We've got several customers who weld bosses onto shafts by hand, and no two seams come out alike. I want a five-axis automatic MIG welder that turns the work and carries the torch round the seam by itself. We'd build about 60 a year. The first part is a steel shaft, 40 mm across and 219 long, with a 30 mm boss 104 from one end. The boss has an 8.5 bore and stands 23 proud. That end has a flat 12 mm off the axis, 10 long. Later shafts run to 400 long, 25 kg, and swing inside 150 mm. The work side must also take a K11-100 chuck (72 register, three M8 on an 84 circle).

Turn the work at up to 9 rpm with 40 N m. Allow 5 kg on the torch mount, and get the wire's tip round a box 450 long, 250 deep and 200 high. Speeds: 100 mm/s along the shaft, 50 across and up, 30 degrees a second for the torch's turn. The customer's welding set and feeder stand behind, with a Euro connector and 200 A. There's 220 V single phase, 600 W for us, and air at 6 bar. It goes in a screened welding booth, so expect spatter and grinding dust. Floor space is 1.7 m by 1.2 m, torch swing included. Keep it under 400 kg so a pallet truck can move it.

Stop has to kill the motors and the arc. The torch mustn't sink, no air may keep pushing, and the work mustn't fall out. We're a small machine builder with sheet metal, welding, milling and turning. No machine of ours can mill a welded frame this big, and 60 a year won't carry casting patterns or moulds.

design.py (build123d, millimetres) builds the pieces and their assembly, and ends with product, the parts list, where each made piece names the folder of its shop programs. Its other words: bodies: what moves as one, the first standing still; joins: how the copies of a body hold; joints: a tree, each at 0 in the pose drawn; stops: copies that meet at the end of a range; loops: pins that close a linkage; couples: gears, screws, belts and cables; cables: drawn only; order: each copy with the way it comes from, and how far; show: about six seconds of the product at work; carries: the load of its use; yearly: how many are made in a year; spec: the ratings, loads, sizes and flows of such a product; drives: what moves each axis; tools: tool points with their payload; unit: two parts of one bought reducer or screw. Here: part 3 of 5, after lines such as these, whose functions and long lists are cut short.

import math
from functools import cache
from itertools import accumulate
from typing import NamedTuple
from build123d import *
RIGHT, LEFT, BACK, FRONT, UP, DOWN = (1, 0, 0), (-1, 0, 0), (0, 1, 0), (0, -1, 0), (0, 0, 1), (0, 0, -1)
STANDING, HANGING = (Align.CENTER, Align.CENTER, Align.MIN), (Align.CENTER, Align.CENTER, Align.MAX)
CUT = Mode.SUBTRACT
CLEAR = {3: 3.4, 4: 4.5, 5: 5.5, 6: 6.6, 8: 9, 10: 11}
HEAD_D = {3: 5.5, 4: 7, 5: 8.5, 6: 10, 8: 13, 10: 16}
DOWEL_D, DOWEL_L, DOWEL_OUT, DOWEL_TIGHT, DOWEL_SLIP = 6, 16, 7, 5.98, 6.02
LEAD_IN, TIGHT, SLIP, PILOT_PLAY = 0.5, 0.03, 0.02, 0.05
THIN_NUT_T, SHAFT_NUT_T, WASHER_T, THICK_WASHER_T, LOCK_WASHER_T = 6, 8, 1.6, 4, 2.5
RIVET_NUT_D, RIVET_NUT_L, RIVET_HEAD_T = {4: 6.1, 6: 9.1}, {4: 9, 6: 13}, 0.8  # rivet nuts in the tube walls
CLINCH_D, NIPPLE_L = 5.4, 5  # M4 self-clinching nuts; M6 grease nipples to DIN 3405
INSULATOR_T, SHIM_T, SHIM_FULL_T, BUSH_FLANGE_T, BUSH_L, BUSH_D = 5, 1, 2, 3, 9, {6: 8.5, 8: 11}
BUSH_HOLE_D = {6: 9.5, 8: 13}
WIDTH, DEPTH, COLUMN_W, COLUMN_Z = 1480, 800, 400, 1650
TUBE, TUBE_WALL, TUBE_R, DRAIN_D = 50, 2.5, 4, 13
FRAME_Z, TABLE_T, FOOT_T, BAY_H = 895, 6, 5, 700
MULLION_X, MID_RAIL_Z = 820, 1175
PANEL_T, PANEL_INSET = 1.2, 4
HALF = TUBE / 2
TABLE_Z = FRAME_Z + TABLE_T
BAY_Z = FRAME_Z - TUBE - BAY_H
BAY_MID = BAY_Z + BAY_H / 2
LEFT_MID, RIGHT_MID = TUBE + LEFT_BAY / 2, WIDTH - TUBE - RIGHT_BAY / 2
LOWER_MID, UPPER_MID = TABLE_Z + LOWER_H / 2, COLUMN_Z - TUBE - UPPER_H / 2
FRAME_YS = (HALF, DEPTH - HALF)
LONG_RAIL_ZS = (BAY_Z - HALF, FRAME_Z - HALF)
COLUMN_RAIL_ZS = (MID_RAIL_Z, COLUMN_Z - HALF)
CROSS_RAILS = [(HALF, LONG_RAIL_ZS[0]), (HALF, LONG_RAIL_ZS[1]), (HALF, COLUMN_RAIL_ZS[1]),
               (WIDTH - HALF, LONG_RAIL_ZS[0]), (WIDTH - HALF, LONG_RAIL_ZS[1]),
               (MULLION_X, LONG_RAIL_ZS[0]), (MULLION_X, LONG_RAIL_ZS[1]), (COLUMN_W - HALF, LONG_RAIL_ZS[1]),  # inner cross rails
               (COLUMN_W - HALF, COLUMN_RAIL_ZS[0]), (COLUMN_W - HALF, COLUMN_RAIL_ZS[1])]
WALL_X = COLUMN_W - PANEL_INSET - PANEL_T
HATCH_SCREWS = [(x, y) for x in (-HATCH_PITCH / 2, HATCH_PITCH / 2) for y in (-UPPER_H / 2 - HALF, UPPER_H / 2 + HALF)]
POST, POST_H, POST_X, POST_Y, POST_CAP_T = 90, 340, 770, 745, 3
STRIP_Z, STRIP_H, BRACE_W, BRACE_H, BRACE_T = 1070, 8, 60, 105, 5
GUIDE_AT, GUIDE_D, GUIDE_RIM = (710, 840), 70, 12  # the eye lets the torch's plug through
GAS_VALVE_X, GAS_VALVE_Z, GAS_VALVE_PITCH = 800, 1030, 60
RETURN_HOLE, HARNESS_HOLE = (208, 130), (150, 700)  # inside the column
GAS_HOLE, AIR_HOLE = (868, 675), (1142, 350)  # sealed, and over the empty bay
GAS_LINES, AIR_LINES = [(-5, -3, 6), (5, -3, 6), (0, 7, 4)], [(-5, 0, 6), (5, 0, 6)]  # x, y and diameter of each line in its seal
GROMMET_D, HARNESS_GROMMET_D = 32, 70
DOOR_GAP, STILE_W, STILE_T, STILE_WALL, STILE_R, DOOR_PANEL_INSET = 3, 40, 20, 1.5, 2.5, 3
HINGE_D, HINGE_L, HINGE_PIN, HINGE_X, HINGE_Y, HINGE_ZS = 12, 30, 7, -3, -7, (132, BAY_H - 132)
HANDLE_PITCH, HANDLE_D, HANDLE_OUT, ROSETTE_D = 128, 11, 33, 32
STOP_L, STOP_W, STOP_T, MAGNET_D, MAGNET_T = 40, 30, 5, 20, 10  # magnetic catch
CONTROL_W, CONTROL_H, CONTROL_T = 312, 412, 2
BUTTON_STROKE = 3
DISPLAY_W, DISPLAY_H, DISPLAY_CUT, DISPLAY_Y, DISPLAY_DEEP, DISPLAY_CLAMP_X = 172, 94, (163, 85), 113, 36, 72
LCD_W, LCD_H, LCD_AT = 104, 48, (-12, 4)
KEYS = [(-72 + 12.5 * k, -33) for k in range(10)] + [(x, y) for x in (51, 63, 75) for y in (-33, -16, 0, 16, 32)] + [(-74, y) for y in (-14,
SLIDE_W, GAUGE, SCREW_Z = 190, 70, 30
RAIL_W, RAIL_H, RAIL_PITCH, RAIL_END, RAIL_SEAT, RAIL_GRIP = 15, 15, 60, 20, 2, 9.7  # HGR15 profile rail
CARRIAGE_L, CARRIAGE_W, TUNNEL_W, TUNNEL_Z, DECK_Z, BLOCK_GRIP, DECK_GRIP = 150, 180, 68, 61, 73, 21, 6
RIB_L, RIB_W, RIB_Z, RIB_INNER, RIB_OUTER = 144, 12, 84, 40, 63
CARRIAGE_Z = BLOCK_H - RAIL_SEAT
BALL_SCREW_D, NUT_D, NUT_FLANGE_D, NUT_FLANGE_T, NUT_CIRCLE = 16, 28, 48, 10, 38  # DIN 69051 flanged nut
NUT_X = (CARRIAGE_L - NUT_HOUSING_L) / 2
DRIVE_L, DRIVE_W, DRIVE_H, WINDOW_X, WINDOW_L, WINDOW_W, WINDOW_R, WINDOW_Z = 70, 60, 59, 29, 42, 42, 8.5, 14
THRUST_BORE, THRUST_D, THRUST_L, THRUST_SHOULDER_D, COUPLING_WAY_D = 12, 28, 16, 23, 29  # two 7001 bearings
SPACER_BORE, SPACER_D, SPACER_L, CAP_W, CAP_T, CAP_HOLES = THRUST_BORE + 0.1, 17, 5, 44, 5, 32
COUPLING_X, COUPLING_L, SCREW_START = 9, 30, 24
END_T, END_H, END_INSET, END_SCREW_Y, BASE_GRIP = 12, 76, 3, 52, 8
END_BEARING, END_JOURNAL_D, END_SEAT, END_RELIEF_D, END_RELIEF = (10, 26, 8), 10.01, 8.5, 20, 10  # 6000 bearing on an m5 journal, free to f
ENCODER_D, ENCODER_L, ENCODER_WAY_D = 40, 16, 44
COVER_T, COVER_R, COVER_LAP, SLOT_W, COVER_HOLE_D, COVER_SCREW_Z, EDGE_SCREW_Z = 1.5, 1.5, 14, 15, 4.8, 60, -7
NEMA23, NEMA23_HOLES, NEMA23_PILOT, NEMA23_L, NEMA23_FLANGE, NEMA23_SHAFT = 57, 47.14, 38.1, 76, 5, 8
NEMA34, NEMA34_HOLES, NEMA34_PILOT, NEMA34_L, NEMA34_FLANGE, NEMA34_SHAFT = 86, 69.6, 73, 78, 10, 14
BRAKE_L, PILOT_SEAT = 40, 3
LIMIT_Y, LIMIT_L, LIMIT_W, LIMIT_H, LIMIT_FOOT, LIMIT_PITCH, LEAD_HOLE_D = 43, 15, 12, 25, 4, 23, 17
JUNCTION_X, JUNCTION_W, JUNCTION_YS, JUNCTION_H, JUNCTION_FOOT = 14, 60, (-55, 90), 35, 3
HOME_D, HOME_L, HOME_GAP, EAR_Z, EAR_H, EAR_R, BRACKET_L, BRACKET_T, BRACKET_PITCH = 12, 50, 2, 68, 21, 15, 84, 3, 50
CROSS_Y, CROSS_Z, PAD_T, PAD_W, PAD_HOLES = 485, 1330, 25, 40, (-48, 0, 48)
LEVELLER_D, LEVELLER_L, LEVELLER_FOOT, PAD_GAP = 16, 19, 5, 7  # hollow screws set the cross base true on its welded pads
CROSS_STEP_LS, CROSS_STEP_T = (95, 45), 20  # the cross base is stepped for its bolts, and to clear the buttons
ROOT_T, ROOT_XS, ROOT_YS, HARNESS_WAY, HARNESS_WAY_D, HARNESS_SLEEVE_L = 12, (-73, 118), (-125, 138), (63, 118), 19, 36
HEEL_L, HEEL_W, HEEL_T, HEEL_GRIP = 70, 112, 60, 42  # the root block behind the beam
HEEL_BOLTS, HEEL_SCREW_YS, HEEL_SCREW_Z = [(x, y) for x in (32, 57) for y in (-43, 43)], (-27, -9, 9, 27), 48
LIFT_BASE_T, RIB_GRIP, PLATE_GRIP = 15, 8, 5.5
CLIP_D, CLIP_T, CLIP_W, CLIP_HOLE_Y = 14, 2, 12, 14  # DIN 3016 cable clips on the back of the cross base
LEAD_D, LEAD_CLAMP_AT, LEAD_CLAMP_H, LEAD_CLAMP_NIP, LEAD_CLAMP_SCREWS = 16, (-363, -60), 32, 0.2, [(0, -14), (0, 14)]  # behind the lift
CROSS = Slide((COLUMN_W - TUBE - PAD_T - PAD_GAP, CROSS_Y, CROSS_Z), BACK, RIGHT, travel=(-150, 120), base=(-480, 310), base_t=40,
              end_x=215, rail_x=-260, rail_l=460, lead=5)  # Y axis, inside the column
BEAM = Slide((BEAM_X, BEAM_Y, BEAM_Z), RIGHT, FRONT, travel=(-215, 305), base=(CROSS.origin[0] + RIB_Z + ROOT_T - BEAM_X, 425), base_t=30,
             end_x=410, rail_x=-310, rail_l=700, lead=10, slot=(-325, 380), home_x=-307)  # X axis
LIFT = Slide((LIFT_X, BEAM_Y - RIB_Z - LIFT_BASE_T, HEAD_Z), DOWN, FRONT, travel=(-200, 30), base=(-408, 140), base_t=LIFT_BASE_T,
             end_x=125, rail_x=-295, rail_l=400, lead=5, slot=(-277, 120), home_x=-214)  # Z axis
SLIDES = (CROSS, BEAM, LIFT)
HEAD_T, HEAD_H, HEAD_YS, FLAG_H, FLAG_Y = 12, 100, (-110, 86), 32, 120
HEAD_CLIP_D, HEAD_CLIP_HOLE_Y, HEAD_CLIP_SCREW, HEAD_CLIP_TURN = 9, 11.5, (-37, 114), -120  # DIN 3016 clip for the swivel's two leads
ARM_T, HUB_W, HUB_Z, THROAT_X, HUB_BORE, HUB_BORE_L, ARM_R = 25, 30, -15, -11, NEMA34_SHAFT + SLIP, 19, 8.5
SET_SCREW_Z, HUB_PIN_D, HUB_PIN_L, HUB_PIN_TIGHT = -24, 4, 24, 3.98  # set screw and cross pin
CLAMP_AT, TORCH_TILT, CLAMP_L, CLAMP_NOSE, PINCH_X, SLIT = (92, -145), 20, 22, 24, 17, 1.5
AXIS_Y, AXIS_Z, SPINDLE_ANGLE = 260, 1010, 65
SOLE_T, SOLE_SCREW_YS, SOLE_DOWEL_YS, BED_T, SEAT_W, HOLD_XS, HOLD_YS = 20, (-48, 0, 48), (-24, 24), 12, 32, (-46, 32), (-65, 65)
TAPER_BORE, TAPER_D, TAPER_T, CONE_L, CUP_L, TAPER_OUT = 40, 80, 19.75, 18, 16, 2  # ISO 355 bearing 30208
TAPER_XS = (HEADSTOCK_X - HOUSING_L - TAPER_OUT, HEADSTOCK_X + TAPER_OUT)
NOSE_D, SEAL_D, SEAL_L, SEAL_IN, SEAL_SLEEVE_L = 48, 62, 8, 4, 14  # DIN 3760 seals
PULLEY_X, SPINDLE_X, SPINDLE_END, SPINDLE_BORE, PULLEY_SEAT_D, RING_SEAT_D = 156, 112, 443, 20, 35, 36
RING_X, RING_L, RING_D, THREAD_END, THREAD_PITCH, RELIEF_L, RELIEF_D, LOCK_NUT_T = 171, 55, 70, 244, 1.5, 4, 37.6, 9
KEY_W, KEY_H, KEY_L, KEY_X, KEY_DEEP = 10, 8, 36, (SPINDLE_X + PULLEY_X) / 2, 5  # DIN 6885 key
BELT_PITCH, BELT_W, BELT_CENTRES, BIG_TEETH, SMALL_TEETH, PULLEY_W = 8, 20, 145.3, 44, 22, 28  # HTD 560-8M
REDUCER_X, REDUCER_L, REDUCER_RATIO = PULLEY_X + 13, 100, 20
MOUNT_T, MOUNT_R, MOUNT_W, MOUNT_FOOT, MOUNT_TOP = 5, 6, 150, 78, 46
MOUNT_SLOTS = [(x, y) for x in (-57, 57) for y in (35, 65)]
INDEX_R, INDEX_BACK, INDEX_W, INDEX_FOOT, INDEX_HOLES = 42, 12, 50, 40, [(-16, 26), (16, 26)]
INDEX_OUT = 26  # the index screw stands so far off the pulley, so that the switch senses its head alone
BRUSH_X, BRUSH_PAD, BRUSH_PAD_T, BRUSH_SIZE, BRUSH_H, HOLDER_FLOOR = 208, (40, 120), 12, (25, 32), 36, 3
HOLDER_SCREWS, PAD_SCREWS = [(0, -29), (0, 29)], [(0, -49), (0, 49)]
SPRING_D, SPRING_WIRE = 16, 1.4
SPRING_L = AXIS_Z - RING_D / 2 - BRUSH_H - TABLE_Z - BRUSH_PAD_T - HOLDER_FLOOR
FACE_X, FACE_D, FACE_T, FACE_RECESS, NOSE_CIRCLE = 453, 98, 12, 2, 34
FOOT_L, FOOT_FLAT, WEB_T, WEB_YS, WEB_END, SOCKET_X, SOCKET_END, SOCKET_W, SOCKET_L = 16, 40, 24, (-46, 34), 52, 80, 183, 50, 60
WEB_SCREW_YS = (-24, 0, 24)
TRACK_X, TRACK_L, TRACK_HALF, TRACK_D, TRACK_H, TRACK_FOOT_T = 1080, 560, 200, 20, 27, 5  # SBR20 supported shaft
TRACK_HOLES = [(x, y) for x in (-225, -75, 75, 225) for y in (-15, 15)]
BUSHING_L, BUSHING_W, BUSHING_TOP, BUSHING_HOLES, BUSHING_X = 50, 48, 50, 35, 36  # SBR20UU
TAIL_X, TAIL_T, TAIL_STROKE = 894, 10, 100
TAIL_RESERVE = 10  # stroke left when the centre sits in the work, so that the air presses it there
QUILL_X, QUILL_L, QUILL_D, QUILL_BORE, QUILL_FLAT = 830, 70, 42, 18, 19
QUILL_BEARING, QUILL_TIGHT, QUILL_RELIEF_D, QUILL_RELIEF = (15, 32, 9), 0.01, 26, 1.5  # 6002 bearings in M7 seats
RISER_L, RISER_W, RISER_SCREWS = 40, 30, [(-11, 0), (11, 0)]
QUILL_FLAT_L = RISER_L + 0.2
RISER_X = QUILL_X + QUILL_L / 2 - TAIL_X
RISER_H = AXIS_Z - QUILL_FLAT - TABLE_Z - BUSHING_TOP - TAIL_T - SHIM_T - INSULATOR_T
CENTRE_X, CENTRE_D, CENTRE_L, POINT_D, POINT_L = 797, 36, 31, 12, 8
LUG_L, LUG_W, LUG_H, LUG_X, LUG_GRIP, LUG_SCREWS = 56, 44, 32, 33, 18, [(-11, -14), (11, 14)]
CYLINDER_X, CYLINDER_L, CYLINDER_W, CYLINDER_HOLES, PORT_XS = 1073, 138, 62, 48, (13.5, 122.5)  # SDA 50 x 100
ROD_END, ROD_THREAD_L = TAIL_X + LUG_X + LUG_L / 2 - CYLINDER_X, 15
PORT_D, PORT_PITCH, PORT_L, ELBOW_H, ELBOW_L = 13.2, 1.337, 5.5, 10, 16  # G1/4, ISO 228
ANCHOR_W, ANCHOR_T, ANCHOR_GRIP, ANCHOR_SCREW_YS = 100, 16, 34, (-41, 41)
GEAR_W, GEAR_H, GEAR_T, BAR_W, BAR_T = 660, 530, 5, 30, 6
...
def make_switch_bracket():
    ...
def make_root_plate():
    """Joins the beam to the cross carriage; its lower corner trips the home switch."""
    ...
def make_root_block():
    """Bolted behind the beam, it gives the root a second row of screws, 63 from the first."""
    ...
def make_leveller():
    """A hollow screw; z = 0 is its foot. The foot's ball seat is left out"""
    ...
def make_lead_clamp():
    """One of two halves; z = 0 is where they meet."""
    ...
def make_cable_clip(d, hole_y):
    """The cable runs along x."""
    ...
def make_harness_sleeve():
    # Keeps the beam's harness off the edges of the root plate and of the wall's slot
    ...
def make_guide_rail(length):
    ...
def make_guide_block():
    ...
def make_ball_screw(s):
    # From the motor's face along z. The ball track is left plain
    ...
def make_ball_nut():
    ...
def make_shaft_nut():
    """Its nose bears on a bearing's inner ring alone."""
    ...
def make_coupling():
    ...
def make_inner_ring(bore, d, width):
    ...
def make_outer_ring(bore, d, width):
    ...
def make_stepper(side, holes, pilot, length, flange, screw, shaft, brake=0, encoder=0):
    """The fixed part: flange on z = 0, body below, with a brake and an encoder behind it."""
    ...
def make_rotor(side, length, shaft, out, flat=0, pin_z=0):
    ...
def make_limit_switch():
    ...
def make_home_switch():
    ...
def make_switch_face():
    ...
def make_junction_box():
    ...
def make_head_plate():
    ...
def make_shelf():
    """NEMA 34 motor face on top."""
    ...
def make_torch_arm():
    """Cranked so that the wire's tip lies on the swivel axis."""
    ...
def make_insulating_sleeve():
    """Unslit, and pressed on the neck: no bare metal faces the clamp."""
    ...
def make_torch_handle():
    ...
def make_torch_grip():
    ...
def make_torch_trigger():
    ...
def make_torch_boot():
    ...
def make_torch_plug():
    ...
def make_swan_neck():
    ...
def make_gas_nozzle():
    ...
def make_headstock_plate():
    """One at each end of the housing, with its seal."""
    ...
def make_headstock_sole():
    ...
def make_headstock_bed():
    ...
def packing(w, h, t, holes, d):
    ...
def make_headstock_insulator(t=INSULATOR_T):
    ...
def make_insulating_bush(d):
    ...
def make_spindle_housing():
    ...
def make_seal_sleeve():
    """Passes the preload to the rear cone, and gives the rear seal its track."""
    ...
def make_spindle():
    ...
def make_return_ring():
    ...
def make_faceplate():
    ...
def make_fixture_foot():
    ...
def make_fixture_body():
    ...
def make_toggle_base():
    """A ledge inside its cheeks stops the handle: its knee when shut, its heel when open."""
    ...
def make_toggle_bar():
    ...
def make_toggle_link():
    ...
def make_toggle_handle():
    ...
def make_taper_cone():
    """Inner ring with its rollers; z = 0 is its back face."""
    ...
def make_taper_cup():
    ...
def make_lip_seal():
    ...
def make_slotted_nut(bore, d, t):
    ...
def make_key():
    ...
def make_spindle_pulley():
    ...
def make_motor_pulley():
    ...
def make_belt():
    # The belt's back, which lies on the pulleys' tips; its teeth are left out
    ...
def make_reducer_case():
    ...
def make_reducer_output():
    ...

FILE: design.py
def make_reducer_input():
    with BuildPart() as p:
        revolve(half_section((0, -45.5), (15, -45.5), (15, -70.1), (18.5, -70.1), (18.5, -84.9), (15, -84.9), (15, -94), (7, -94), (7, -66), (0, -66)), Axis.Z)
        block((0, 20), both(SLIT), (-94, -68), CUT)
        with Locations(HUB_SCREW):
            Cylinder(4.5, 20, align=STANDING, mode=CUT)
            drilled(CLEAR[5], 4)
            drilled(5, 22)
    return p.part


def make_drive_mount():
    """Its slots tension the belt."""
    height = AXIS_Z - TABLE_Z
    with BuildPart() as p:
        extrude(angle_section(MOUNT_FOOT, height + MOUNT_TOP, MOUNT_T, MOUNT_R), MOUNT_W / 2, both=True)
        with BuildSketch(), Locations(*MOUNT_SLOTS):
            SlotCenterToCenter(10, CLEAR[6])
        extrude(amount=MOUNT_T, mode=CUT)
        with BuildSketch(Plane.XZ), Locations((0, height)):
            Circle(NEMA34_PILOT / 2 + 0.2)
            with Locations(*REDUCER_SCREWS):
                Circle(CLEAR[6] / 2)
        extrude(amount=-MOUNT_T, mode=CUT)
    return p.part


def make_index_bracket():
    height = AXIS_Z - INDEX_R - TABLE_Z
    with BuildPart() as p:
        extrude(angle_section(INDEX_FOOT, height + EAR_R, BRACKET_T, BRACKET_T), INDEX_W / 2, both=True)
        with Locations(*facing(FRONT, (0, 0, height))):
            drilled(HOME_D + 0.5, BRACKET_T)
        with Locations(*INDEX_HOLES):
            Hole(CLEAR[5] / 2)
    return p.part


def make_brush_pad():
    with BuildPart() as p:
        add(panel(*BRUSH_PAD, 4, BRUSH_PAD_T))
        with Locations(*PAD_SCREWS):
            Hole(CLEAR[5] / 2)
        with Locations(*HOLDER_SCREWS):
            Hole(4 / 2)
    return p.part


def make_brush_holder():
    w, d = BRUSH_SIZE
    with BuildPart() as p:
        add(panel(w + 6, 72, 3, HOLDER_FLOOR))
        Box(w + 6, d + 6, 56, align=STANDING)
        block(both(w + 0.2), both(d + 0.2), (HOLDER_FLOOR, 56), CUT)
        block(both(14), (-d, 0), (24, 56), CUT)  # way for the brush's lead
        Cylinder(SPRING_D / 2 - SPRING_WIRE - 0.5, HOLDER_FLOOR + 5, align=STANDING)
        with Locations(*HOLDER_SCREWS):
            Hole(CLEAR[4] / 2)
    return p.part


def make_brush():
    with BuildPart() as p:
        Box(*BRUSH_SIZE, BRUSH_H + 3, align=STANDING)
        with Locations(*facing(RIGHT, (0, 0, BRUSH_H + RING_D / 2))):
            Cylinder(RING_D / 2, RING_L, mode=CUT)
    return p.part


def make_brush_spring():
    return ring(SPRING_D - 2 * SPRING_WIRE, SPRING_D, SPRING_L)


# ================================================================ Tail slide
def make_tail_track():
    with BuildPart() as p:
        with BuildSketch(Plane.YZ):
            side = [(22.5, 0), (22.5, TRACK_FOOT_T), (7, TRACK_FOOT_T), (3.5, TRACK_H - 8)]
            Polygon(*side, *[(-y, z) for y, z in side[::-1]], align=None)
            with Locations((0, TRACK_H)):
                Circle(TRACK_D / 2)
        extrude(amount=TRACK_L / 2, both=True)
        with Locations(*TRACK_HOLES):
            Hole(CLEAR[5] / 2)
    return p.part


def make_tail_bushing():
    with BuildPart() as p:
        with BuildSketch(Plane.YZ):
            with Locations((0, BUSHING_TOP)):
                Rectangle(BUSHING_W, 39, align=(Align.CENTER, Align.MAX))
            with Locations((0, TRACK_H)):
                Circle(TRACK_D / 2 + 0.03, mode=CUT)
            Polygon((0, TRACK_H), (-15, 0), (15, 0), align=None, mode=CUT)
        extrude(amount=BUSHING_L / 2, both=True)
        with Locations(*level(square(BUSHING_HOLES), BUSHING_TOP)):
            drilled(6, 12)
        with Locations(*facing(FRONT, (0, -BUSHING_W / 2, TRACK_H))):
            drilled(5.5, 3)  # socket of the preload screw
    return p.part


def make_tail_plate():
    with BuildPart() as p:
        add(panel(2 * BUSHING_X + BUSHING_L + 4, 2 * TRACK_HALF + BUSHING_W + 4, 3, TAIL_T))
        with Locations(*level(BUSHING_SCREWS, 0), *level(LUG_SCREWS, 0, about=(LUG_X, 0))):
            Hole(CLEAR[6] / 2)
        with Locations(*level(RISER_SCREWS, 0, about=(RISER_X, 0))):
            Hole(BUSH_HOLE_D[6] / 2)
    return p.part


def make_tail_riser(height=RISER_H):
    return packing(RISER_L, RISER_W, height, RISER_SCREWS, CLEAR[6])


def make_tail_insulator():
    return packing(RISER_L + 6, RISER_W + 6, INSULATOR_T, RISER_SCREWS, CLEAR[6])


def quill_seat():
    """(radius, depth) from either mouth of the tail sleeve."""
    d, width = QUILL_BEARING[1] - QUILL_TIGHT, QUILL_BEARING[2]
    return [(d / 2 + LEAD_IN, 0), (d / 2, LEAD_IN), (d / 2, width), (QUILL_RELIEF_D / 2, width), (QUILL_RELIEF_D / 2, width + QUILL_RELIEF), (QUILL_BORE / 2, width + QUILL_RELIEF)]


def make_tail_sleeve():
    with BuildPart() as p:
        revolve(half_section((QUILL_D / 2, 1), (QUILL_D / 2 - 1, 0), *quill_seat(), *[(r, QUILL_L - z) for r, z in quill_seat()[::-1]],
                             (QUILL_D / 2 - 1, QUILL_L), (QUILL_D / 2, QUILL_L - 1)), Axis.Z)
        block(both(QUILL_D), (-QUILL_D, -QUILL_FLAT), [QUILL_L / 2 + z for z in both(QUILL_FLAT_L)], CUT)
        with Locations(*facing(FRONT, *[(0, -QUILL_FLAT, QUILL_L / 2 + x) for x, _ in RISER_SCREWS])):
            drilled(6, QUILL_FLAT)
    return p.part


CENTRE_SHANK_END = QUILL_X + QUILL_L - CENTRE_X - 0.5
CENTRE_END, CENTRE_RELIEF_L, CENTRE_RELIEF_D = CENTRE_SHANK_END + SHAFT_NUT_T + 2, 2, 10.4
POINT_TIP_R = POINT_D / 2 - POINT_L * math.tan(math.radians(30))


def centre_shank():
    """(radius, z) from the M12 x 1 end to the front of the head."""
    r, shoulder = QUILL_BEARING[0] / 2, QUILL_X - CENTRE_X
    return [(5.2, CENTRE_END), (6, CENTRE_END - 0.8), (6, CENTRE_SHANK_END), (r - LEAD_IN, CENTRE_SHANK_END), (r, CENTRE_SHANK_END - LEAD_IN),
            (r, shoulder), (r + 2, shoulder), (r + 2, CENTRE_L), (CENTRE_D / 2, CENTRE_L), (CENTRE_D / 2, 0)]


def make_tail_centre():
    with BuildPart() as p:
        revolve(half_section((0, CENTRE_END), *centre_shank(), (POINT_D / 2, 0), (POINT_TIP_R, -POINT_L), (0, -POINT_L)), Axis.Z)
        with BuildSketch(Plane.XY.offset(CENTRE_SHANK_END)):
            Circle(CENTRE_D / 2)
            Circle(CENTRE_RELIEF_D / 2, mode=CUT)
        extrude(amount=CENTRE_RELIEF_L, mode=CUT)
    return p.part


def make_rod_lug():
    """The play round the rod's screw lines the rod up with the tracks."""
    with BuildPart() as p:
        Box(LUG_L, LUG_W, LUG_H, align=HANGING)
        with Locations(*LUG_SCREWS):
            tapped(6, 12)
        with Locations(*facing(LEFT, (-LUG_L / 2, 0, CYLINDER_W / 2 - BUSHING_TOP))):
            counterbored(10, LUG_L, LUG_GRIP)
    return p.part


def make_cylinder_anchor():
    with BuildPart() as p:
        add(panel(ANCHOR_W, CYLINDER_W, 3, ANCHOR_T))
        with Locations(*square(CYLINDER_HOLES)):
            Hole(CLEAR[8] / 2)
        with Locations(*facing(BACK, *[(y, CYLINDER_W / 2, ANCHOR_T / 2) for y in ANCHOR_SCREW_YS])):
            counterbored(6, CYLINDER_W, ANCHOR_GRIP)
    return p.part


def make_cylinder_barrel():
    with BuildPart() as p:
        with BuildSketch() as section:
            Rectangle(CYLINDER_W, CYLINDER_W)
            chamfer(section.vertices(), 4)
        extrude(amount=CYLINDER_L)
        revolve(half_section((0, 0), (10.03, 0), (10.03, 11), (25.03, 11), (25.03, 25 + TAIL_STROKE), (0, 25 + TAIL_STROKE)), Axis.Z, mode=CUT)
        with Locations(*facing(BACK, *[(0, CYLINDER_W / 2, z) for z in PORT_XS])):
            drilled(PORT_D, PORT_L)
            drilled(4, 9)
        with Locations(*level(square(CYLINDER_HOLES), CYLINDER_L)):
            drilled(8, 16)
    return p.part


def make_piston_rod():
    front, back = 11 + TAIL_RESERVE, 25 + TAIL_RESERVE
    with BuildPart() as p:
        revolve(half_section((0, ROD_END), (10, ROD_END), (10, front), (25, front), (25, back), (0, back)), Axis.Z)
        with Locations(*facing(DOWN, (0, 0, ROD_END))):
            drilled(10, ROD_THREAD_L)
    return p.part


def make_air_elbow():
    with BuildPart() as p:
        Cylinder(PORT_D / 2, 5, align=HANGING)
        with BuildSketch():
            RegularPolygon(8.5, 6, major_radius=False)
        extrude(amount=4)
        Cylinder(5.5, 16, align=STANDING)
        with Locations(*facing(BACK, (0, 0, ELBOW_H))):
            Cylinder(5, ELBOW_L, align=STANDING)
            Cylinder(2, ELBOW_L, align=STANDING, mode=CUT)
        with Locations((0, 0, ELBOW_H + 3)):
            drilled(5, ELBOW_H + 8)
    return p.part


# ================================================================ Controls and electrics
def make_display_case():
    with BuildPart() as p:
        add(panel(DISPLAY_W, DISPLAY_H, 3, 5))
        block(both(DISPLAY_W - 8), both(DISPLAY_H - 8), (4, 5), CUT)
        with Locations(*level(KEYS, 4)):
            Box(7, 8, 1.6, align=STANDING)
        Box(DISPLAY_CUT[0] - 1, DISPLAY_CUT[1] - 1, DISPLAY_DEEP, align=HANGING)
        with Locations(*level([(-DISPLAY_CLAMP_X, 0), (DISPLAY_CLAMP_X, 0)], -DISPLAY_DEEP, DOWN)):
            drilled(4, 10)
    return p.part


def make_display_face():
    with BuildPart() as p:
        with BuildSketch():
            Rectangle(DISPLAY_W - 8, DISPLAY_H - 8)
            with Locations(*KEYS):
                Rectangle(7, 8, mode=CUT)
            with Locations(LCD_AT):
                Rectangle(LCD_W, LCD_H, mode=CUT)
        extrude(amount=1)
    return p.part


def make_display_clamp():
    with BuildPart() as p:
        block((-7, 15), both(24), (-2, 0))
        block((12, 15), both(24), (0, DISPLAY_DEEP - CONTROL_T))
        Hole(CLEAR[4] / 2)
    return p.part


def make_button_body():
    with BuildPart() as p:
        revolve(half_section((0, -42), (9.5, -42), (9.5, -18), (11, -18), (11, 0), (14.5, 0), (14.5, 8), (13, 10), (10.55, 10), (10.55, 8), (11.5, 8),
                             (11.5, 6 - BUTTON_STROKE), (0, 6 - BUTTON_STROKE)), Axis.Z)
    return p.part


def make_button_cap():
    with BuildPart() as p:
        revolve(half_section((0, 6), (11.45, 6), (11.45, 8), (10.5, 8), (10.5, 13), (9, 14), (0, 14)), Axis.Z)
    return p.part


def make_mushroom_head():
    with BuildPart() as p:
        with BuildSketch(Plane.XZ):
            with BuildLine():
                Polyline((0, 28), (0, 6), (11.45, 6), (11.45, 8), (10.5, 8), (10.5, 15), (20, 15), (20, 22))
                TangentArc((0, 28), (20, 22), tangent=(1, 0))
            make_face()
        revolve(axis=Axis.Z)
    return p.part


def make_lamp():
    with BuildPart() as p:
        revolve(half_section((0, -42), (9.5, -42), (9.5, -18), (11, -18), (11, 0), (14, 0), (14, 4), (11.5, 4), (11.5, 13), (0, 13)), Axis.Z)
        fillet(p.edges().filter_by(GeomType.CIRCLE).sort_by(Axis.Z)[-1], 4)
    return p.part


def make_bulkhead(d, out, bore, through=False):
    """A panel fitting on a thread of diameter d."""
    with BuildPart() as p:
        with BuildSketch():
            RegularPolygon(d / 2 + 3, 6, major_radius=False)
        extrude(amount=5)
        Cylinder(d / 2 + 1, out, align=STANDING)
        Cylinder(d / 2, INLET_L, align=HANGING)
        with Locations((0, 0, out)):
            drilled(bore, out + INLET_L * through)
    return p.part


def make_grommet(d, t):
    with BuildPart() as p:
        revolve(half_section((d / 2 - 4, -2), (d / 2 + 1.5, -2), (d / 2 + 1.5, 0), (d / 2, 0), (d / 2, t), (d / 2 + 3, t), (d / 2 + 3, t + 2), (d / 2 - 4, t + 2)), Axis.Z)
    return p.part

def make_table_seal(lines):
    """A solid, domed grommet that fits tightly round each line."""
    r, t = GROMMET_D / 2, TABLE_T
    with BuildPart() as p:
        revolve(half_section((0, -2), (r + 1.5, -2), (r + 1.5, 0), (r, 0), (r, t), (r + 3, t), (r + 3, t + 2), (r - 4, t + 5), (0, t + 5)), Axis.Z)
        for x, y, d in lines:
            with Locations((x, y)):
                Hole(d / 2)
    return p.part


def make_isolator():
    with BuildPart() as p:
        add(panel(ISOLATOR_W, ISOLATOR_W, 6, ISOLATOR_T))
        Cylinder(ISOLATOR_D / 2, ISOLATOR_L, align=HANGING)
        revolve(half_section((0, ISOLATOR_T), (4.05, ISOLATOR_T), (4.05, -10), (7.05, -10), (7.05, -14.2), (0, -14.2)), Axis.Z, mode=CUT)
        with Locations(*square(ISOLATOR_HOLES)):
            Hole(CLEAR[4] / 2)
    return p.part


def make_isolator_knob():
    z = ISOLATOR_T + 0.1
    with BuildPart() as p:
        revolve(half_section((0, -14.1), (7, -14.1), (7, -10.1), (4, -10.1), (4, z), (26, z), (26, z + 6), (0, z + 6)), Axis.Z)
        block(both(12), both(50), (z, z + 26))
        with Locations(*facing(RIGHT, (6, 16, z + 16))):
            drilled(8, 12)  # for a padlock
    return p.part


def make_din_rail():
    with BuildPart() as p:
        with BuildSketch(Plane.YZ):
            side = [(13.5, 0), (13.5, 6.5), (17.5, 6.5), (17.5, 7.5), (12.5, 7.5), (12.5, 1)]
            Polygon(*side, *[(-y, z) for y, z in side[::-1]], align=None)
        extrude(amount=DIN_L / 2, both=True)
        with Locations(*[(x, 0) for x in DIN_SCREW_XS]):
            Hole(CLEAR[4] / 2)
    return p.part


def make_din_unit(w, h, d):
    with BuildPart() as p:
        with BuildSketch(Plane.YZ):
            side = [(17.5, 7.5), (17.5, 6.5), (16.9, 6.5), (17.5, 4), (h / 2, 4), (h / 2, d - 2), (h / 2 - 12, d - 2), (h / 2 - 12, d + 4)]
            Polygon(*side, *[(-y, z) for y, z in side[::-1]], align=None)
        extrude(amount=w / 2, both=True)
    return p.part


def make_driver():
    with BuildPart() as p:
        Box(DRIVER_W, DRIVER_PITCH + 12, DRIVER_FLANGE, align=STANDING)
        Box(DRIVER_W, DRIVER_H, 76, align=STANDING)
        with Locations(*[(14, 0, z) for z in range(12, 72, 9)]):
            Box(6, DRIVER_H, 5, mode=CUT)  # cooling fins
        with Locations(*[(0, y) for y in both(DRIVER_PITCH)]):
            Hole(CLEAR[4] / 2)
    return p.part


def make_air_valve():
    with BuildPart() as p:
        Box(AIR_VALVE_W, 66, AIR_VALVE_T, align=STANDING)
        with Locations((0, -COIL_Y, 1), (0, COIL_Y, 1)):
            Box(COIL_W, 42, 29, align=STANDING)
        with Locations(*AIR_VALVE_SCREWS):
            Hole(CLEAR[4] / 2)
    return p.part


def make_air_regulator():
    y, z = REGULATOR_PORT
    with BuildPart() as p:
        add(panel(66, 20, 2, 2))
        block(both(REGULATOR_W), (y - 18, y + 18), (2, z + 20))
        with Locations(*facing(BACK, (0, y, z))):
            Cylinder(14, 54, align=STANDING)  # locking knob
            Cylinder(17, 78, align=HANGING)  # bowl
            Cylinder(4, 86, align=HANGING)  # drain
        with Locations((0, y, z + 20)):
            Cylinder(17, 22, align=STANDING)  # gauge
        with Locations(*REGULATOR_SCREWS):
            Hole(CLEAR[4] / 2)
    return p.part


def make_earth_stud():
    with BuildPart() as p:
        Cylinder(3.5, STUD_FLANGE, align=STANDING)
        Cylinder(4 / 2, STUD_L, align=STANDING)
    return p.part


def make_gas_valve():
    with BuildPart() as p:
        Box(26, GAS_VALVE_PITCH + 10, 2, align=STANDING)
        block(both(26), (-16, -2), (0, 36))
        with Locations(*facing(BACK, (0, -2, 22))):
            Cylinder(12, 26, align=STANDING)
        with Locations(*level(GAS_VALVE_SCREWS, 2)):
            drilled(CLEAR[4], 2)
    return p.part


def make_standoff(d, flats, length):
    with BuildPart() as p:
        with BuildSketch():
            RegularPolygon(flats / 2, 6, major_radius=False)
        extrude(amount=length)
        Cylinder(d / 2, GEAR_T, align=HANGING)
        with Locations((0, 0, length)):
            drilled(d, 2 * d + 1)
    return p.part


# ================================================================ Standard parts
@cache
def cap_screw(d, length):
    with BuildPart() as p:
        Cylinder(HEAD_D[d] / 2, d, align=STANDING)
        Cylinder(d / 2, length, align=HANGING)
        with BuildSketch(Plane.XY.offset(d)):
            RegularPolygon(0.45 * d, 6)
        extrude(amount=-0.55 * d, mode=CUT)
    return p.part


@cache
def button_screw(d, length):
    with BuildPart() as p:
        revolve(half_section((0, -length), (d / 2, -length), (d / 2, 0), (0.95 * d, 0), (0.86 * d, 0.22 * d), (0.4 * d, 0.55 * d), (0, 0.55 * d)), Axis.Z)
    return p.part


def pin(d, length, align=STANDING):
    with BuildPart() as p:
        Cylinder(d / 2, length, align=align)
        chamfer(p.edges().filter_by(GeomType.CIRCLE), LEAD_IN)
    return p.part


def hex_nut(d, flats, t):
    with BuildPart() as p:
        with BuildSketch():
            RegularPolygon(flats / 2, 6, major_radius=False)
            Circle(d / 2, mode=CUT)
        extrude(amount=t)
    return p.part


def make_thin_nut(d):
    return hex_nut(d, d + 6, THIN_NUT_T)


def make_rivet_nut(d):
    """As set in a tube's wall; z = 0 is the top of its head."""
    r, inside, end = RIVET_NUT_D[d] / 2, -RIVET_HEAD_T - TUBE_WALL, -RIVET_NUT_L[d]
    with BuildPart() as p:
        revolve(half_section((d / 2, 0), (r + 1.5, 0), (r + 1.5, -RIVET_HEAD_T), (r, -RIVET_HEAD_T), (r, inside), (r + 1.2, inside), (r + 1.2, inside - 1.2),
                             (r, inside - 1.2), (r, end), (d / 2, end)), Axis.Z)
    return p.part


def make_clinch_nut():
    with BuildPart() as p:
        Cylinder(7.9 / 2, 2, align=STANDING)
        Cylinder(CLINCH_D / 2, 0.9, align=HANGING)
        Hole(4 / 2)
    return p.part


def make_grease_nipple():
    with BuildPart() as p:
        add(hex_nut(2, 7, 3))
        Cylinder(6 / 2, NIPPLE_L, align=HANGING)
    return p.part


if __name__ == "__main__":
    def each(piece, places, within=(Location(),)):
        return [outer * place * piece for outer in within for place in places]

    def on_slides(piece, places, slides=SLIDES):
        return [s.place * place * piece for s in slides for place in places(s)]

    def on_doors(piece, places, doors=DOORS):
        return [door * place * piece for door, width in doors for place in places(width)]

    def on_din_rail(name):
        return GEAR * Pos(DIN_XS[name], DIN_Y) * make_din_unit(*DIN_UNITS[name])

    def inlet_fittings(out, bore, *names, through=False):
        return each(make_bulkhead(INLET_DS[names[0]], out, bore, through), [INLETS[name] for name in names])

    def inlet_nuts(*names):
        return each(make_thin_nut(INLET_DS[names[0]]), [INLETS[name] * Pos(0, 0, -SERVICE_T - THIN_NUT_T) for name in names])

    def on_spindle(x):
        return FACE * Pos(0, 0, x - FACE_X)

    def door_rails(w):
        return [frame((w / 2, STILE_T / 2, stile_mid), UP, RIGHT), frame((w / 2, STILE_T / 2, BAY_H - stile_mid), DOWN, RIGHT)]

    def door_panel(w):
        return facing(FRONT, (w / 2, DOOR_PANEL_INSET + PANEL_T, BAY_H / 2))

    def rails(s):
        return level([(s.rail_x, -GAUGE), (s.rail_x, GAUGE)], -RAIL_SEAT)

    stile_mid = DOOR_GAP + STILE_W / 2
    front_y, rear_y, floor_z = PANEL_INSET + PANEL_T, DEPTH - PANEL_INSET, BAY_Z - PANEL_INSET - PANEL_T
    covered = (BEAM, LIFT)
    ball_nut, shaft_nut, button_body = make_ball_nut(), make_shaft_nut(), make_button_body()
    slide_rotor = make_rotor(NEMA23, NEMA23_L, NEMA23_SHAFT, 21)
    swivel_rotor, spindle_rotor = (make_rotor(NEMA34, NEMA34_L, NEMA34_SHAFT, 32, flat=1, pin_z=z) for z in (-SET_SCREW_Z, 0))
    slide_motor, lift_motor = (make_stepper(NEMA23, NEMA23_HOLES, NEMA23_PILOT, NEMA23_L, NEMA23_FLANGE, 4, NEMA23_SHAFT, brake, ENCODER_L) for brake in (0, BRAKE_L))
    swivel_motor, spindle_motor = (make_stepper(NEMA34, NEMA34_HOLES, NEMA34_PILOT, NEMA34_L, NEMA34_FLANGE, 5, NEMA34_SHAFT, brake) for brake in (0, BRAKE_L))
    big_motors = [SWIVEL * Rot(180, 0, 0), REDUCER * Pos(0, 0, -REDUCER_L)]
    thrust = (THRUST_BORE, THRUST_D, THRUST_L)
    tapers = [on_axis(TAPER_XS[0]), on_axis(TAPER_XS[1], LEFT)]
    quill_bearings = [on_axis(QUILL_X), on_axis(QUILL_X + QUILL_L, LEFT)]
    pulley_end = REDUCER_X - PULLEY_X + PULLEY_W
    display_clamps = [DISPLAY * Rot(0, 0, a) * Pos(DISPLAY_CLAMP_X, 0, -DISPLAY_DEEP) for a in (0, 180)]
    earth_lugs = [at * Pos(0, 0, STUD_FLANGE) for at in EARTH_STUDS] + [GEAR * Pos(*EARTH_AT)]
    hold_bolts, riser_screws = [SOLE * at for at in level(HOLD_BOLTS, SOLE_T)], [TAIL * at for at in level(RISER_SCREWS, 0, DOWN, (RISER_X, 0))]
    on_bush, on_washer = [Pos(0, 0, BUSH_FLANGE_T)], [Pos(0, 0, BUSH_FLANGE_T + WASHER_T)]
    nipples = [s.place * on_screw(CARRIAGE_L / 2) * NUT_NIPPLE for s in SLIDES] + [HEADSTOCK_ENDS[0] * HOUSING_NIPPLE]

    assembly = Compound(children=[
        *each(make_tall_post(), [Pos(HALF, y, FOOT_T) for y in FRAME_YS]),  # Tall post
        *each(make_leg(), [Pos(WIDTH - HALF, y, FOOT_T) for y in FRAME_YS]),  # Leg
        *each(make_column_post(), [Pos(COLUMN_W - HALF, y, FRAME_Z) for y in FRAME_YS]),  # Column post
        *each(make_foot_plate(), [Pos(x, y) for x in (HALF, WIDTH - HALF) for y in FRAME_YS]),  # Foot plate
        *each(make_long_rail(), facing(RIGHT, *[(TUBE, y, z) for z in LONG_RAIL_ZS for y in FRAME_YS])),  # Long rail
        *each(make_mullion(), [Pos(MULLION_X, y, BAY_Z) for y in FRAME_YS]),  # Mullion
        *each(make_cross_rail(), facing(BACK, *[(x, TUBE, z) for x, z in CROSS_RAILS])),  # Cross rail
        *each(make_column_rail(), facing(RIGHT, *[(TUBE, FRAME_YS[0], z) for z in COLUMN_RAIL_ZS])),  # Column rail
        *each(make_hatch_rail(), facing(RIGHT, *[(TUBE, FRAME_YS[1], z) for z in COLUMN_RAIL_ZS])),  # Hatch rail
        Pos(0, 0, FRAME_Z) * make_table(),  # Table-1
        *each(make_slide_pad(), level([(y - CROSS_Y, 0) for y in FRAME_YS], PAD_GAP, DOWN), [CROSS.place]),  # Slide pad
        *each(make_gear_bar(), [Pos(0, y, -GEAR_T) for _, y in GEAR_SCREWS[:2]], [GEAR]),  # Gear bar
        Pos(POST_X, POST_Y, TABLE_Z) * make_lead_post(),  # Lead post-1
        Pos(POST_X, POST_Y, TABLE_Z + POST_H) * make_lead_guide(),  # Lead guide-1
        frame((POST_X, POST_Y - POST / 2, STRIP_Z), RIGHT, FRONT) * make_post_strip(),  # Post strip-1
        frame((POST_X + POST / 2, POST_Y - POST / 2 + TUBE_R + BRACE_T, TABLE_Z), RIGHT, FRONT) * make_post_brace(),  # Post brace-1
        BED * make_headstock_bed(),  # Headstock bed-1
        *each(make_wide_panel(), [Pos(LEFT_MID, DEPTH / 2, floor_z), *facing(FRONT, (LEFT_MID, rear_y, BAY_MID))]),  # Wide panel
        *each(make_narrow_panel(), [Pos(RIGHT_MID, DEPTH / 2, floor_z), *facing(FRONT, (RIGHT_MID, front_y, BAY_MID))]),  # Narrow panel
        frame((RIGHT_MID, rear_y, BAY_MID), RIGHT, FRONT) * make_inlet_panel(),  # Inlet panel-1
        *each(make_end_panel(), facing(RIGHT, (PANEL_INSET, DEPTH / 2, BAY_MID), (WIDTH - front_y, DEPTH / 2, BAY_MID))),  # End panel
        *each(make_column_panel(), facing(FRONT, *[(COLUMN_W / 2, y, LOWER_MID) for y in (front_y, rear_y)])),  # Column panel
        frame((WALL_X, DEPTH / 2, LOWER_MID), BACK, RIGHT) * make_spindle_wall(),  # Spindle wall-1
        frame((WALL_X, DEPTH / 2, UPPER_MID), BACK, RIGHT) * make_slotted_wall(),  # Slotted wall-1
        HOMES[0][0] * Pos(0, 0, -HOMES[0][1] - BRACKET_T) * make_switch_tab(),  # Switch tab-1
        Pos(COLUMN_W / 2, DEPTH / 2, COLUMN_Z) * make_roof(),  # Roof-1
        *each(make_rivet_nut(4), [HATCH * Pos(*xy) for xy in HATCH_SCREWS] + [GAS_VALVE * Pos(*xy) for xy in GAS_VALVE_SCREWS]),  # Rivet nut
        *each(make_rivet_nut(6), POST_SCREWS),  # Post nut
        *each(cap_screw(6, 12), POST_SCREWS),  # Post screw
        HATCH * make_hatch(),  # Hatch-1
        *each(button_screw(4, 10), level(HATCH_SCREWS, PANEL_T), [HATCH]),  # Hatch screw
        Pos(*RETURN_HOLE, FRAME_Z) * make_grommet(GROMMET_D, TABLE_T),  # Table grommet-1
        Pos(*GAS_HOLE, FRAME_Z) * make_table_seal(GAS_LINES),  # Gas line grommet-1
        Pos(*AIR_HOLE, FRAME_Z) * make_table_seal(AIR_LINES),  # Air line grommet-1
        Pos(*HARNESS_HOLE, FRAME_Z) * make_grommet(HARNESS_GROMMET_D, TABLE_T),  # Harness grommet-1
        Pos(*GUIDE_AT, TABLE_Z + POST_H) * make_grommet(GUIDE_D, POST_CAP_T),  # Guide grommet-1

        *on_doors(make_hinge_stile(), lambda w: [Pos(stile_mid, STILE_T / 2, BAY_H / 2)]),  # Hinge stile
        *on_doors(make_handle_stile(), lambda w: [Pos(w - stile_mid, STILE_T / 2, BAY_H / 2) * Rot(0, 180, 0)]),  # Handle stile
        *on_doors(make_front_door_rail(), door_rails, DOORS[:1]),  # Front door rail
        *on_doors(make_side_door_rail(), door_rails, DOORS[1:]),  # Side door rail
        *on_doors(make_front_door_panel(), door_panel, DOORS[:1]),  # Front door panel
        *on_doors(make_side_door_panel(), door_panel, DOORS[1:]),  # Side door panel
        *on_doors(make_hinge_pin(), lambda w: [Pos(HINGE_X, HINGE_Y, z) for z in HINGE_ZS]),  # Hinge pin
        *on_doors(make_hinge_socket(), lambda w: [Pos(HINGE_X, HINGE_Y, z) for z in HINGE_ZS]),  # Hinge socket
        *on_doors(make_bow_handle(), lambda w: [frame((w - stile_mid, 0, BAY_H / 2), UP, FRONT)]),  # Bow handle
        *on_doors(cap_screw(5, 10), lambda w: facing(BACK, *[(w - stile_mid, STILE_WALL, BAY_H / 2 + z) for z in both(HANDLE_PITCH)])),  # Handle screw
        *on_doors(make_door_stop(), lambda w: facing(BACK, (w - STOP_L / 2, STILE_T + MAGNET_T, BAY_H / 2))),  # Door stop
        *on_doors(pin(MAGNET_D, MAGNET_T), lambda w: facing(BACK, (w - stile_mid, STILE_T, BAY_H / 2))),  # Door magnet

        CROSS.place * make_cross_base(),  # Cross base-1
        BEAM.place * make_beam_base(),  # Beam base-1
        LIFT.place * make_lift_base(),  # Lift base-1
        *on_slides(make_guide_rail(CROSS.rail_l), rails, [CROSS]),  # Cross guide rail
        *on_slides(make_guide_rail(BEAM.rail_l), rails, [BEAM]),  # Beam guide rail
        *on_slides(make_guide_rail(LIFT.rail_l), rails, [LIFT]),  # Lift guide rail
        *on_slides(cap_screw(4, 16), lambda s: level(rail_screws(s), RAIL_GRIP - RAIL_SEAT)),  # Rail screw
        *on_slides(make_guide_block(), lambda s: level(BLOCKS, -RAIL_SEAT)),  # Guide block
        *on_slides(make_carriage(), lambda s: [Location()]),  # Carriage
        *on_slides(cap_screw(4, 25), lambda s: level(BLOCK_SCREWS, CARRIAGE_Z + BLOCK_GRIP)),  # Block screw
        *on_slides(pin(DOWEL_D, DOWEL_L), lambda s: level(RIB_DOWELS, RIB_Z + DOWEL_OUT - DOWEL_L)),  # Rib dowel
        CROSS.place * on_screw(CROSS.motor_x) * make_ball_screw(CROSS),  # Cross ball screw-1
        BEAM.place * on_screw(BEAM.motor_x) * make_ball_screw(BEAM),  # Beam ball screw-1
        LIFT.place * on_screw(LIFT.motor_x) * make_ball_screw(LIFT),  # Lift ball screw-1
        CROSS.place * on_screw(CARRIAGE_L / 2) * ball_nut,  # Cross ball nut-1
        BEAM.place * on_screw(CARRIAGE_L / 2) * ball_nut,  # Beam ball nut-1
        LIFT.place * on_screw(CARRIAGE_L / 2) * ball_nut,  # Lift ball nut-1
        *each(make_grease_nipple(), nipples),  # Grease nipple
        *on_slides(make_nut_housing(), lambda s: [Pos(NUT_X, 0)]),  # Nut housing
        *on_slides(cap_screw(5, 20), lambda s: round_screw(CARRIAGE_L / 2 + NUT_FLANGE_T, RIGHT, NUT_SCREWS)),  # Flange screw
        *on_slides(cap_screw(5, 16), lambda s: level(NUT_HOUSING_SCREWS, TUNNEL_Z + DECK_GRIP, about=(NUT_X, 0))),  # Deck screw
        *on_slides(make_drive_housing(), lambda s: [Pos(s.motor_x, 0)]),  # Drive housing
        *on_slides(pin(DOWEL_D, DOWEL_L), lambda s: level(DRIVE_DOWELS, DOWEL_OUT - DOWEL_L, about=(s.motor_x, 0))),  # Base dowel
        *on_slides(cap_screw(5, 16), lambda s: level(base_screws(s), -BASE_GRIP, DOWN)),  # Base screw
        *on_slides(make_inner_ring(*thrust), lambda s: [on_screw(s.motor_x + DRIVE_L - THRUST_L)]),  # Fixed bearing inner
        *on_slides(make_outer_ring(*thrust), lambda s: [on_screw(s.motor_x + DRIVE_L - THRUST_L)]),  # Fixed bearing outer
        *on_slides(make_bearing_cap(), lambda s: [on_screw(s.motor_x + DRIVE_L)]),  # Bearing cap
        *on_slides(cap_screw(4, 12), lambda s: round_screw(s.motor_x + DRIVE_L + CAP_T, RIGHT, square(CAP_HOLES))),  # Cap screw
        *on_slides(make_bearing_spacer(), lambda s: [on_screw(s.motor_x + DRIVE_L - THRUST_L, LEFT)]),  # Bearing spacer
        *on_slides(shaft_nut, lambda s: [on_screw(s.motor_x + DRIVE_L - THRUST_L - SPACER_L, LEFT)]),  # Bearing nut
        *on_slides(make_coupling(), lambda s: [on_screw(s.motor_x + COUPLING_X)]),  # Coupling
        CROSS.place * on_screw(CROSS.motor_x) * slide_motor,  # Cross motor-1
        BEAM.place * on_screw(BEAM.motor_x) * slide_motor,  # Beam motor-1
        LIFT.place * on_screw(LIFT.motor_x) * lift_motor,  # Lift motor-1
        CROSS.place * on_screw(CROSS.motor_x) * slide_rotor,  # Cross rotor-1
        BEAM.place * on_screw(BEAM.motor_x) * slide_rotor,  # Beam rotor-1
        LIFT.place * on_screw(LIFT.motor_x) * slide_rotor,  # Lift rotor-1
        *on_slides(cap_screw(4, 12), lambda s: round_screw(s.motor_x - NEMA23_FLANGE, LEFT, square(NEMA23_HOLES))),  # Motor screw
        *on_slides(make_buffer(), lambda s: map(on_screw, buffer_xs(s))),  # Buffer
        *on_slides(make_bearing_wall(), lambda s: [Pos(wall_xs(s)[0], 0)]),  # Bearing wall
        *on_slides(make_inner_ring(*END_BEARING), lambda s: [on_screw(s.end_x)]),  # End bearing inner
        *on_slides(make_outer_ring(*END_BEARING), lambda s: [on_screw(s.end_x)]),  # End bearing outer
        BEAM.place * Pos(wall_xs(BEAM)[1], 0) * make_root_wall(),  # Root wall-1
        LIFT.place * Pos(wall_xs(LIFT)[1], 0) * make_top_wall(),  # Top wall-1
        *on_slides(make_limit_switch(), lambda s: level(limit_switches(s), 0)),  # Limit switch
        *on_slides(cap_screw(3, 10), lambda s: level(limit_screws(s), LIMIT_FOOT)),  # Switch screw
        *on_slides(make_junction_box(), lambda s: [Pos(s.motor_x + JUNCTION_X, 0, -s.base_t)]),  # Junction box
        *on_slides(cap_screw(4, 10), lambda s: level(JUNCTION_SCREWS, -s.base_t - JUNCTION_FOOT, DOWN, (s.motor_x + JUNCTION_X, 0))),  # Junction screw
        BEAM.place * COVER * make_beam_cover(),  # Beam cover-1
        LIFT.place * COVER * make_lift_cover(),  # Lift cover-1
        *on_slides(cap_screw(4, 8), cover_screws, covered),  # Cover screw
        *on_slides(make_switch_bracket(), lambda s: facing(BACK, (s.home_x, SLIDE_W / 2 + COVER_T, EAR_Z)), covered),  # Switch bracket
        *on_slides(button_screw(4, 12), lambda s: bracket_screws(s, COVER_T + BRACKET_T), covered),  # Bracket screw
        *each(make_home_switch(), [at for at, _, _ in HOMES]),  # Home switch
        *each(make_switch_face(), [at for at, _, _ in HOMES]),  # Sensing face
        *each(make_thin_nut(HOME_D), [at * Pos(0, 0, z) for at, back, t in HOMES for z in (-back, -back - t - THIN_NUT_T)]),  # Switch nut
        CROSS.place * Pos(0, 0, RIB_Z) * make_root_plate(),  # Root plate-1
        CROSS.place * Pos(*HARNESS_WAY, RIB_Z) * make_harness_sleeve(),  # Harness sleeve-1
        *each(cap_screw(6, 20), level(ROOT_SCREWS, RIB_Z + ROOT_T - PLATE_GRIP, DOWN), [CROSS.place]),  # Root screw
        *each(pin(DOWEL_D, DOWEL_L), level(ROOT_DOWELS, RIB_Z + ROOT_T - DOWEL_OUT), [CROSS.place]),  # Root dowel
        BEAM.place * HEEL * make_root_block(),  # Root block-1
        *each(cap_screw(10, 60), level(HEEL_BOLTS, HEEL_GRIP), [BEAM.place * HEEL]),  # Root bolt
        *each(cap_screw(6, 25), level(rib_holes(RIB_OUTER), RIB_Z + ROOT_T), [CROSS.place]),  # Beam bolt
        *each(make_leveller(), level(CROSS_BOLTS, PAD_GAP, DOWN), [CROSS.place]),  # Leveller
        *each(ring(8.4, 23, THICK_WASHER_T), level(CROSS_BOLTS, CROSS_STEP_T - CROSS.base_t, DOWN), [CROSS.place]),  # Cross washer
        *each(cap_screw(8, 45), level(CROSS_BOLTS, CROSS_STEP_T - CROSS.base_t - THICK_WASHER_T, DOWN), [CROSS.place]),  # Cross bolt
        *each(make_cable_clip(CLIP_D, CLIP_HOLE_Y), CLIPS, [CROSS.place]),  # Cable clip
        *each(cap_screw(4, 10), [at * Pos(0, CLIP_HOLE_Y, CLIP_T) for at in CLIPS], [CROSS.place]),  # Clip screw
        *each(cap_screw(6, 20), level(LIFT_SCREWS, RIB_GRIP - LIFT.base_t), [LIFT.place]),  # Lift bolt
        *each(make_lead_clamp(), [frame((0, 0, LEAD_CLAMP_H / 2), RIGHT, side) for side in (DOWN, UP)], [LIFT.place * LEAD_CLAMP]),  # Lead clamp
        *each(cap_screw(4, 40), level(LEAD_CLAMP_SCREWS, LEAD_CLAMP_H), [LIFT.place * LEAD_CLAMP]),  # Lead clamp screw

        LIFT.place * Pos(0, 0, RIB_Z) * make_head_plate(),  # Head plate-1
        *each(cap_screw(6, 16), level(rib_holes(RIB_INNER), RIB_Z + PLATE_GRIP), [LIFT.place]),  # Head bolt
        LIFT.place * HEAD_CLIP * make_cable_clip(HEAD_CLIP_D, HEAD_CLIP_HOLE_Y),  # Head clip-1
        LIFT.place * HEAD_CLIP * Pos(0, HEAD_CLIP_HOLE_Y, CLIP_T) * cap_screw(4, 10),  # Head clip screw-1
        SWIVEL * make_shelf(),  # Shelf-1
        *each(cap_screw(5, 16), level(SHELF_SCREWS, RIB_Z + HEAD_T - DECK_GRIP, DOWN), [LIFT.place]),  # Shelf screw
        big_motors[0] * swivel_motor,  # Swivel motor-1
        big_motors[0] * swivel_rotor,  # Swivel rotor-1
        *each(cap_screw(5, 20), level(square(NEMA34_HOLES), -NEMA34_FLANGE, DOWN), big_motors),  # Motor bolt

        SWIVEL * SWIVEL_SWITCH * make_limit_switch(),  # Limit switch
        *each(cap_screw(3, 10), level(LIMIT_HOLES, LIMIT_FOOT), [SWIVEL * SWIVEL_SWITCH]),  # Switch screw
        SWIVEL * make_torch_arm(),  # Torch arm-1
        SWIVEL * facing(LEFT, (-14, 0, SET_SCREW_Z))[0] * pin(6, 8, HANGING),  # Set screw-1
        SWIVEL * frame((0, -HUB_PIN_L / 2, SET_SCREW_Z), RIGHT, BACK) * pin(HUB_PIN_D, HUB_PIN_L),  # Hub pin-1
        TORCH * facing(FRONT, (PINCH_X, -ARM_T / 2, 0))[0] * cap_screw(5, 25),  # Pinch screw-1
        TORCH * Pos(0, 0, -CLAMP_L / 2) * make_insulating_sleeve(),  # Insulating sleeve-1
        TORCH * make_swan_neck(),  # Swan neck-1
        NOZZLE * make_gas_nozzle(),  # Gas nozzle-1
        TORCH * make_torch_handle(),  # Torch body-1
        TORCH * make_torch_grip(),  # Torch grip-1
        TORCH * make_torch_trigger(),  # Torch trigger-1
        TORCH * make_torch_boot(),  # Torch boot-1
        PLUG * make_torch_plug(),  # Torch plug-1

        *each(make_headstock_insulator(SHIM_T), [Pos(x, 0, BED_T) for x in HOLD_XS], [BED]),  # Headstock shim
        *each(make_headstock_insulator(), [Pos(x, 0, BED_T + SHIM_T) for x in HOLD_XS], [BED]),  # Headstock insulator
        SOLE * make_headstock_sole(),  # Headstock sole-1
        *each(make_insulating_bush(8), hold_bolts),  # Headstock bush
        *each(ring(8.4, 16, WASHER_T), on_bush, hold_bolts),  # Headstock washer
        *each(cap_screw(8, 40), on_washer, hold_bolts),  # Headstock bolt
        *each(pin(DOWEL_D, DOWEL_L), level(SOLE_DOWELS, DOWEL_OUT - DOWEL_L), HEADSTOCK_ENDS),  # Sole dowel
        *each(make_headstock_plate(), HEADSTOCK_ENDS),  # Headstock plate
        HEADSTOCK_ENDS[0] * make_spindle_housing(),  # Spindle housing-1
        *each(cap_screw(6, 20), level(HOUSING_SCREWS + SOLE_SCREWS, RIB_GRIP), HEADSTOCK_ENDS),  # Housing screw
        *each(make_lip_seal(), [Pos(0, 0, SEAL_IN)], HEADSTOCK_ENDS),  # Lip seal
        on_axis(TAPER_XS[0], LEFT) * make_seal_sleeve(),  # Seal sleeve-1
        *each(make_taper_cup(), tapers),  # Taper cup
        *each(make_taper_cone(), tapers),  # Taper cone
        on_spindle(SPINDLE_X) * make_spindle(),  # Spindle-1
        *each(make_slotted_nut(TAPER_BORE, 58, LOCK_NUT_T), [on_spindle(TAPER_XS[0] - SEAL_SLEEVE_L - k * LOCK_NUT_T) for k in (1, 2)]),  # Preload nut
        on_spindle(RING_X) * make_return_ring(),  # Return ring-1
        on_spindle(RING_X) * RING_SCREW * cap_screw(6, 20),  # Ring screw-1
        on_spindle(KEY_X) * Pos(PULLEY_SEAT_D / 2 - KEY_DEEP, 0) * make_key(),  # Key-1
        on_spindle(PULLEY_X) * make_spindle_pulley(),  # Spindle pulley-1
        on_spindle(PULLEY_X) * facing(RIGHT, (PULLEY_SEAT_D / 2 - KEY_DEEP + KEY_H + 8, 0, -PULLEY_W - 6))[0] * pin(6, 8, HANGING),  # Set screw-2
        on_spindle(PULLEY_X) * facing(DOWN, (-INDEX_R, 0, 6 - INDEX_OUT - PULLEY_W))[0] * cap_screw(6, 30),  # Index screw-1
        on_spindle(PULLEY_X) * facing(DOWN, (-INDEX_R, 0, -PULLEY_W))[0] * hex_nut(6, 10, 3.2),  # Index nut-1
        on_axis(PULLEY_X - PULLEY_W / 2) * make_belt(),  # Belt-1
        MOUNT * make_drive_mount(),  # Drive mount-1
        *each(ring(6.4, 12, WASHER_T), level(MOUNT_SLOTS, MOUNT_T), [MOUNT]),  # Mount washer
        *each(cap_screw(6, 16), level(MOUNT_SLOTS, MOUNT_T + WASHER_T), [MOUNT]),  # Mount screw
        REDUCER * make_reducer_case(),  # Reducer case-1
        REDUCER * make_reducer_output(),  # Reducer output-1
        REDUCER * make_reducer_input(),  # Reducer input-1
        REDUCER * HUB_SCREW * cap_screw(5, 12),  # Hub screw-1
        *each(cap_screw(6, 16), level(REDUCER_SCREWS, MOUNT_T), [REDUCER]),  # Reducer screw
        big_motors[1] * spindle_motor,  # Spindle motor-1
        big_motors[1] * spindle_rotor,  # Spindle rotor-1
        REDUCER * Pos(0, 0, REDUCER_X - PULLEY_X) * make_motor_pulley(),  # Motor pulley-1
        REDUCER * Pos(0, 0, pulley_end) * ring(8.4, 23, THICK_WASHER_T),  # Pulley washer-1
        REDUCER * Pos(0, 0, pulley_end + THICK_WASHER_T) * ring(8.7, 13.5, LOCK_WASHER_T),  # Lock washer-1
        REDUCER * Pos(0, 0, pulley_end + THICK_WASHER_T + LOCK_WASHER_T) * cap_screw(8, 20),  # Pulley screw-1
        INDEX * make_index_bracket(),  # Index bracket-1
        *each(cap_screw(5, 10), level(INDEX_HOLES, BRACKET_T), [INDEX]),  # Index bracket screw
        BRUSH * make_brush_pad(),  # Brush pad-1
        *each(cap_screw(5, 20), level(PAD_SCREWS, BRUSH_PAD_T), [BRUSH]),  # Pad screw
        BRUSH * Pos(0, 0, BRUSH_PAD_T) * make_brush_holder(),  # Brush holder-1
        *each(cap_screw(4, 12), level(HOLDER_SCREWS, BRUSH_PAD_T + HOLDER_FLOOR), [BRUSH]),  # Holder screw
        BRUSH * Pos(0, 0, BRUSH_PAD_T + HOLDER_FLOOR) * make_brush_spring(),  # Brush spring-1
        BRUSH * Pos(0, 0, BRUSH_PAD_T + HOLDER_FLOOR + SPRING_L) * make_brush(),  # Brush-1
        FACE * make_faceplate(),  # Faceplate-1
        *each(cap_screw(6, 16), level(NOSE_SCREWS, DECK_GRIP), [on_spindle(SPINDLE_END)]),  # Nose screw
        FACE * make_fixture_foot(),  # Fixture foot-1
        *each(cap_screw(8, 30), level(FIXTURE_BOLTS, FOOT_L), [FACE]),  # Fixture bolt
        FIXTURE * make_fixture_body(),  # Fixture body-1
        FIXTURE * DRIVE_PIN * Pos(0, 0, -SOCKET_W) * pin(DOWEL_D, SOCKET_W),  # Drive pin-1
        *each(cap_screw(6, 16), facing(LEFT, *[(FOOT_L - DECK_GRIP, y, 0) for y in WEB_SCREW_YS]), [FIXTURE]),  # Web screw
        *each(make_toggle_base(), TOGGLES, [FIXTURE]),  # Toggle base
        *each(make_toggle_bar(), TOGGLES, [FIXTURE]),  # Toggle bar
        *each(make_toggle_link(), TOGGLES, [FIXTURE]),  # Toggle link
        *each(make_toggle_handle(), TOGGLES, [FIXTURE]),  # Toggle handle
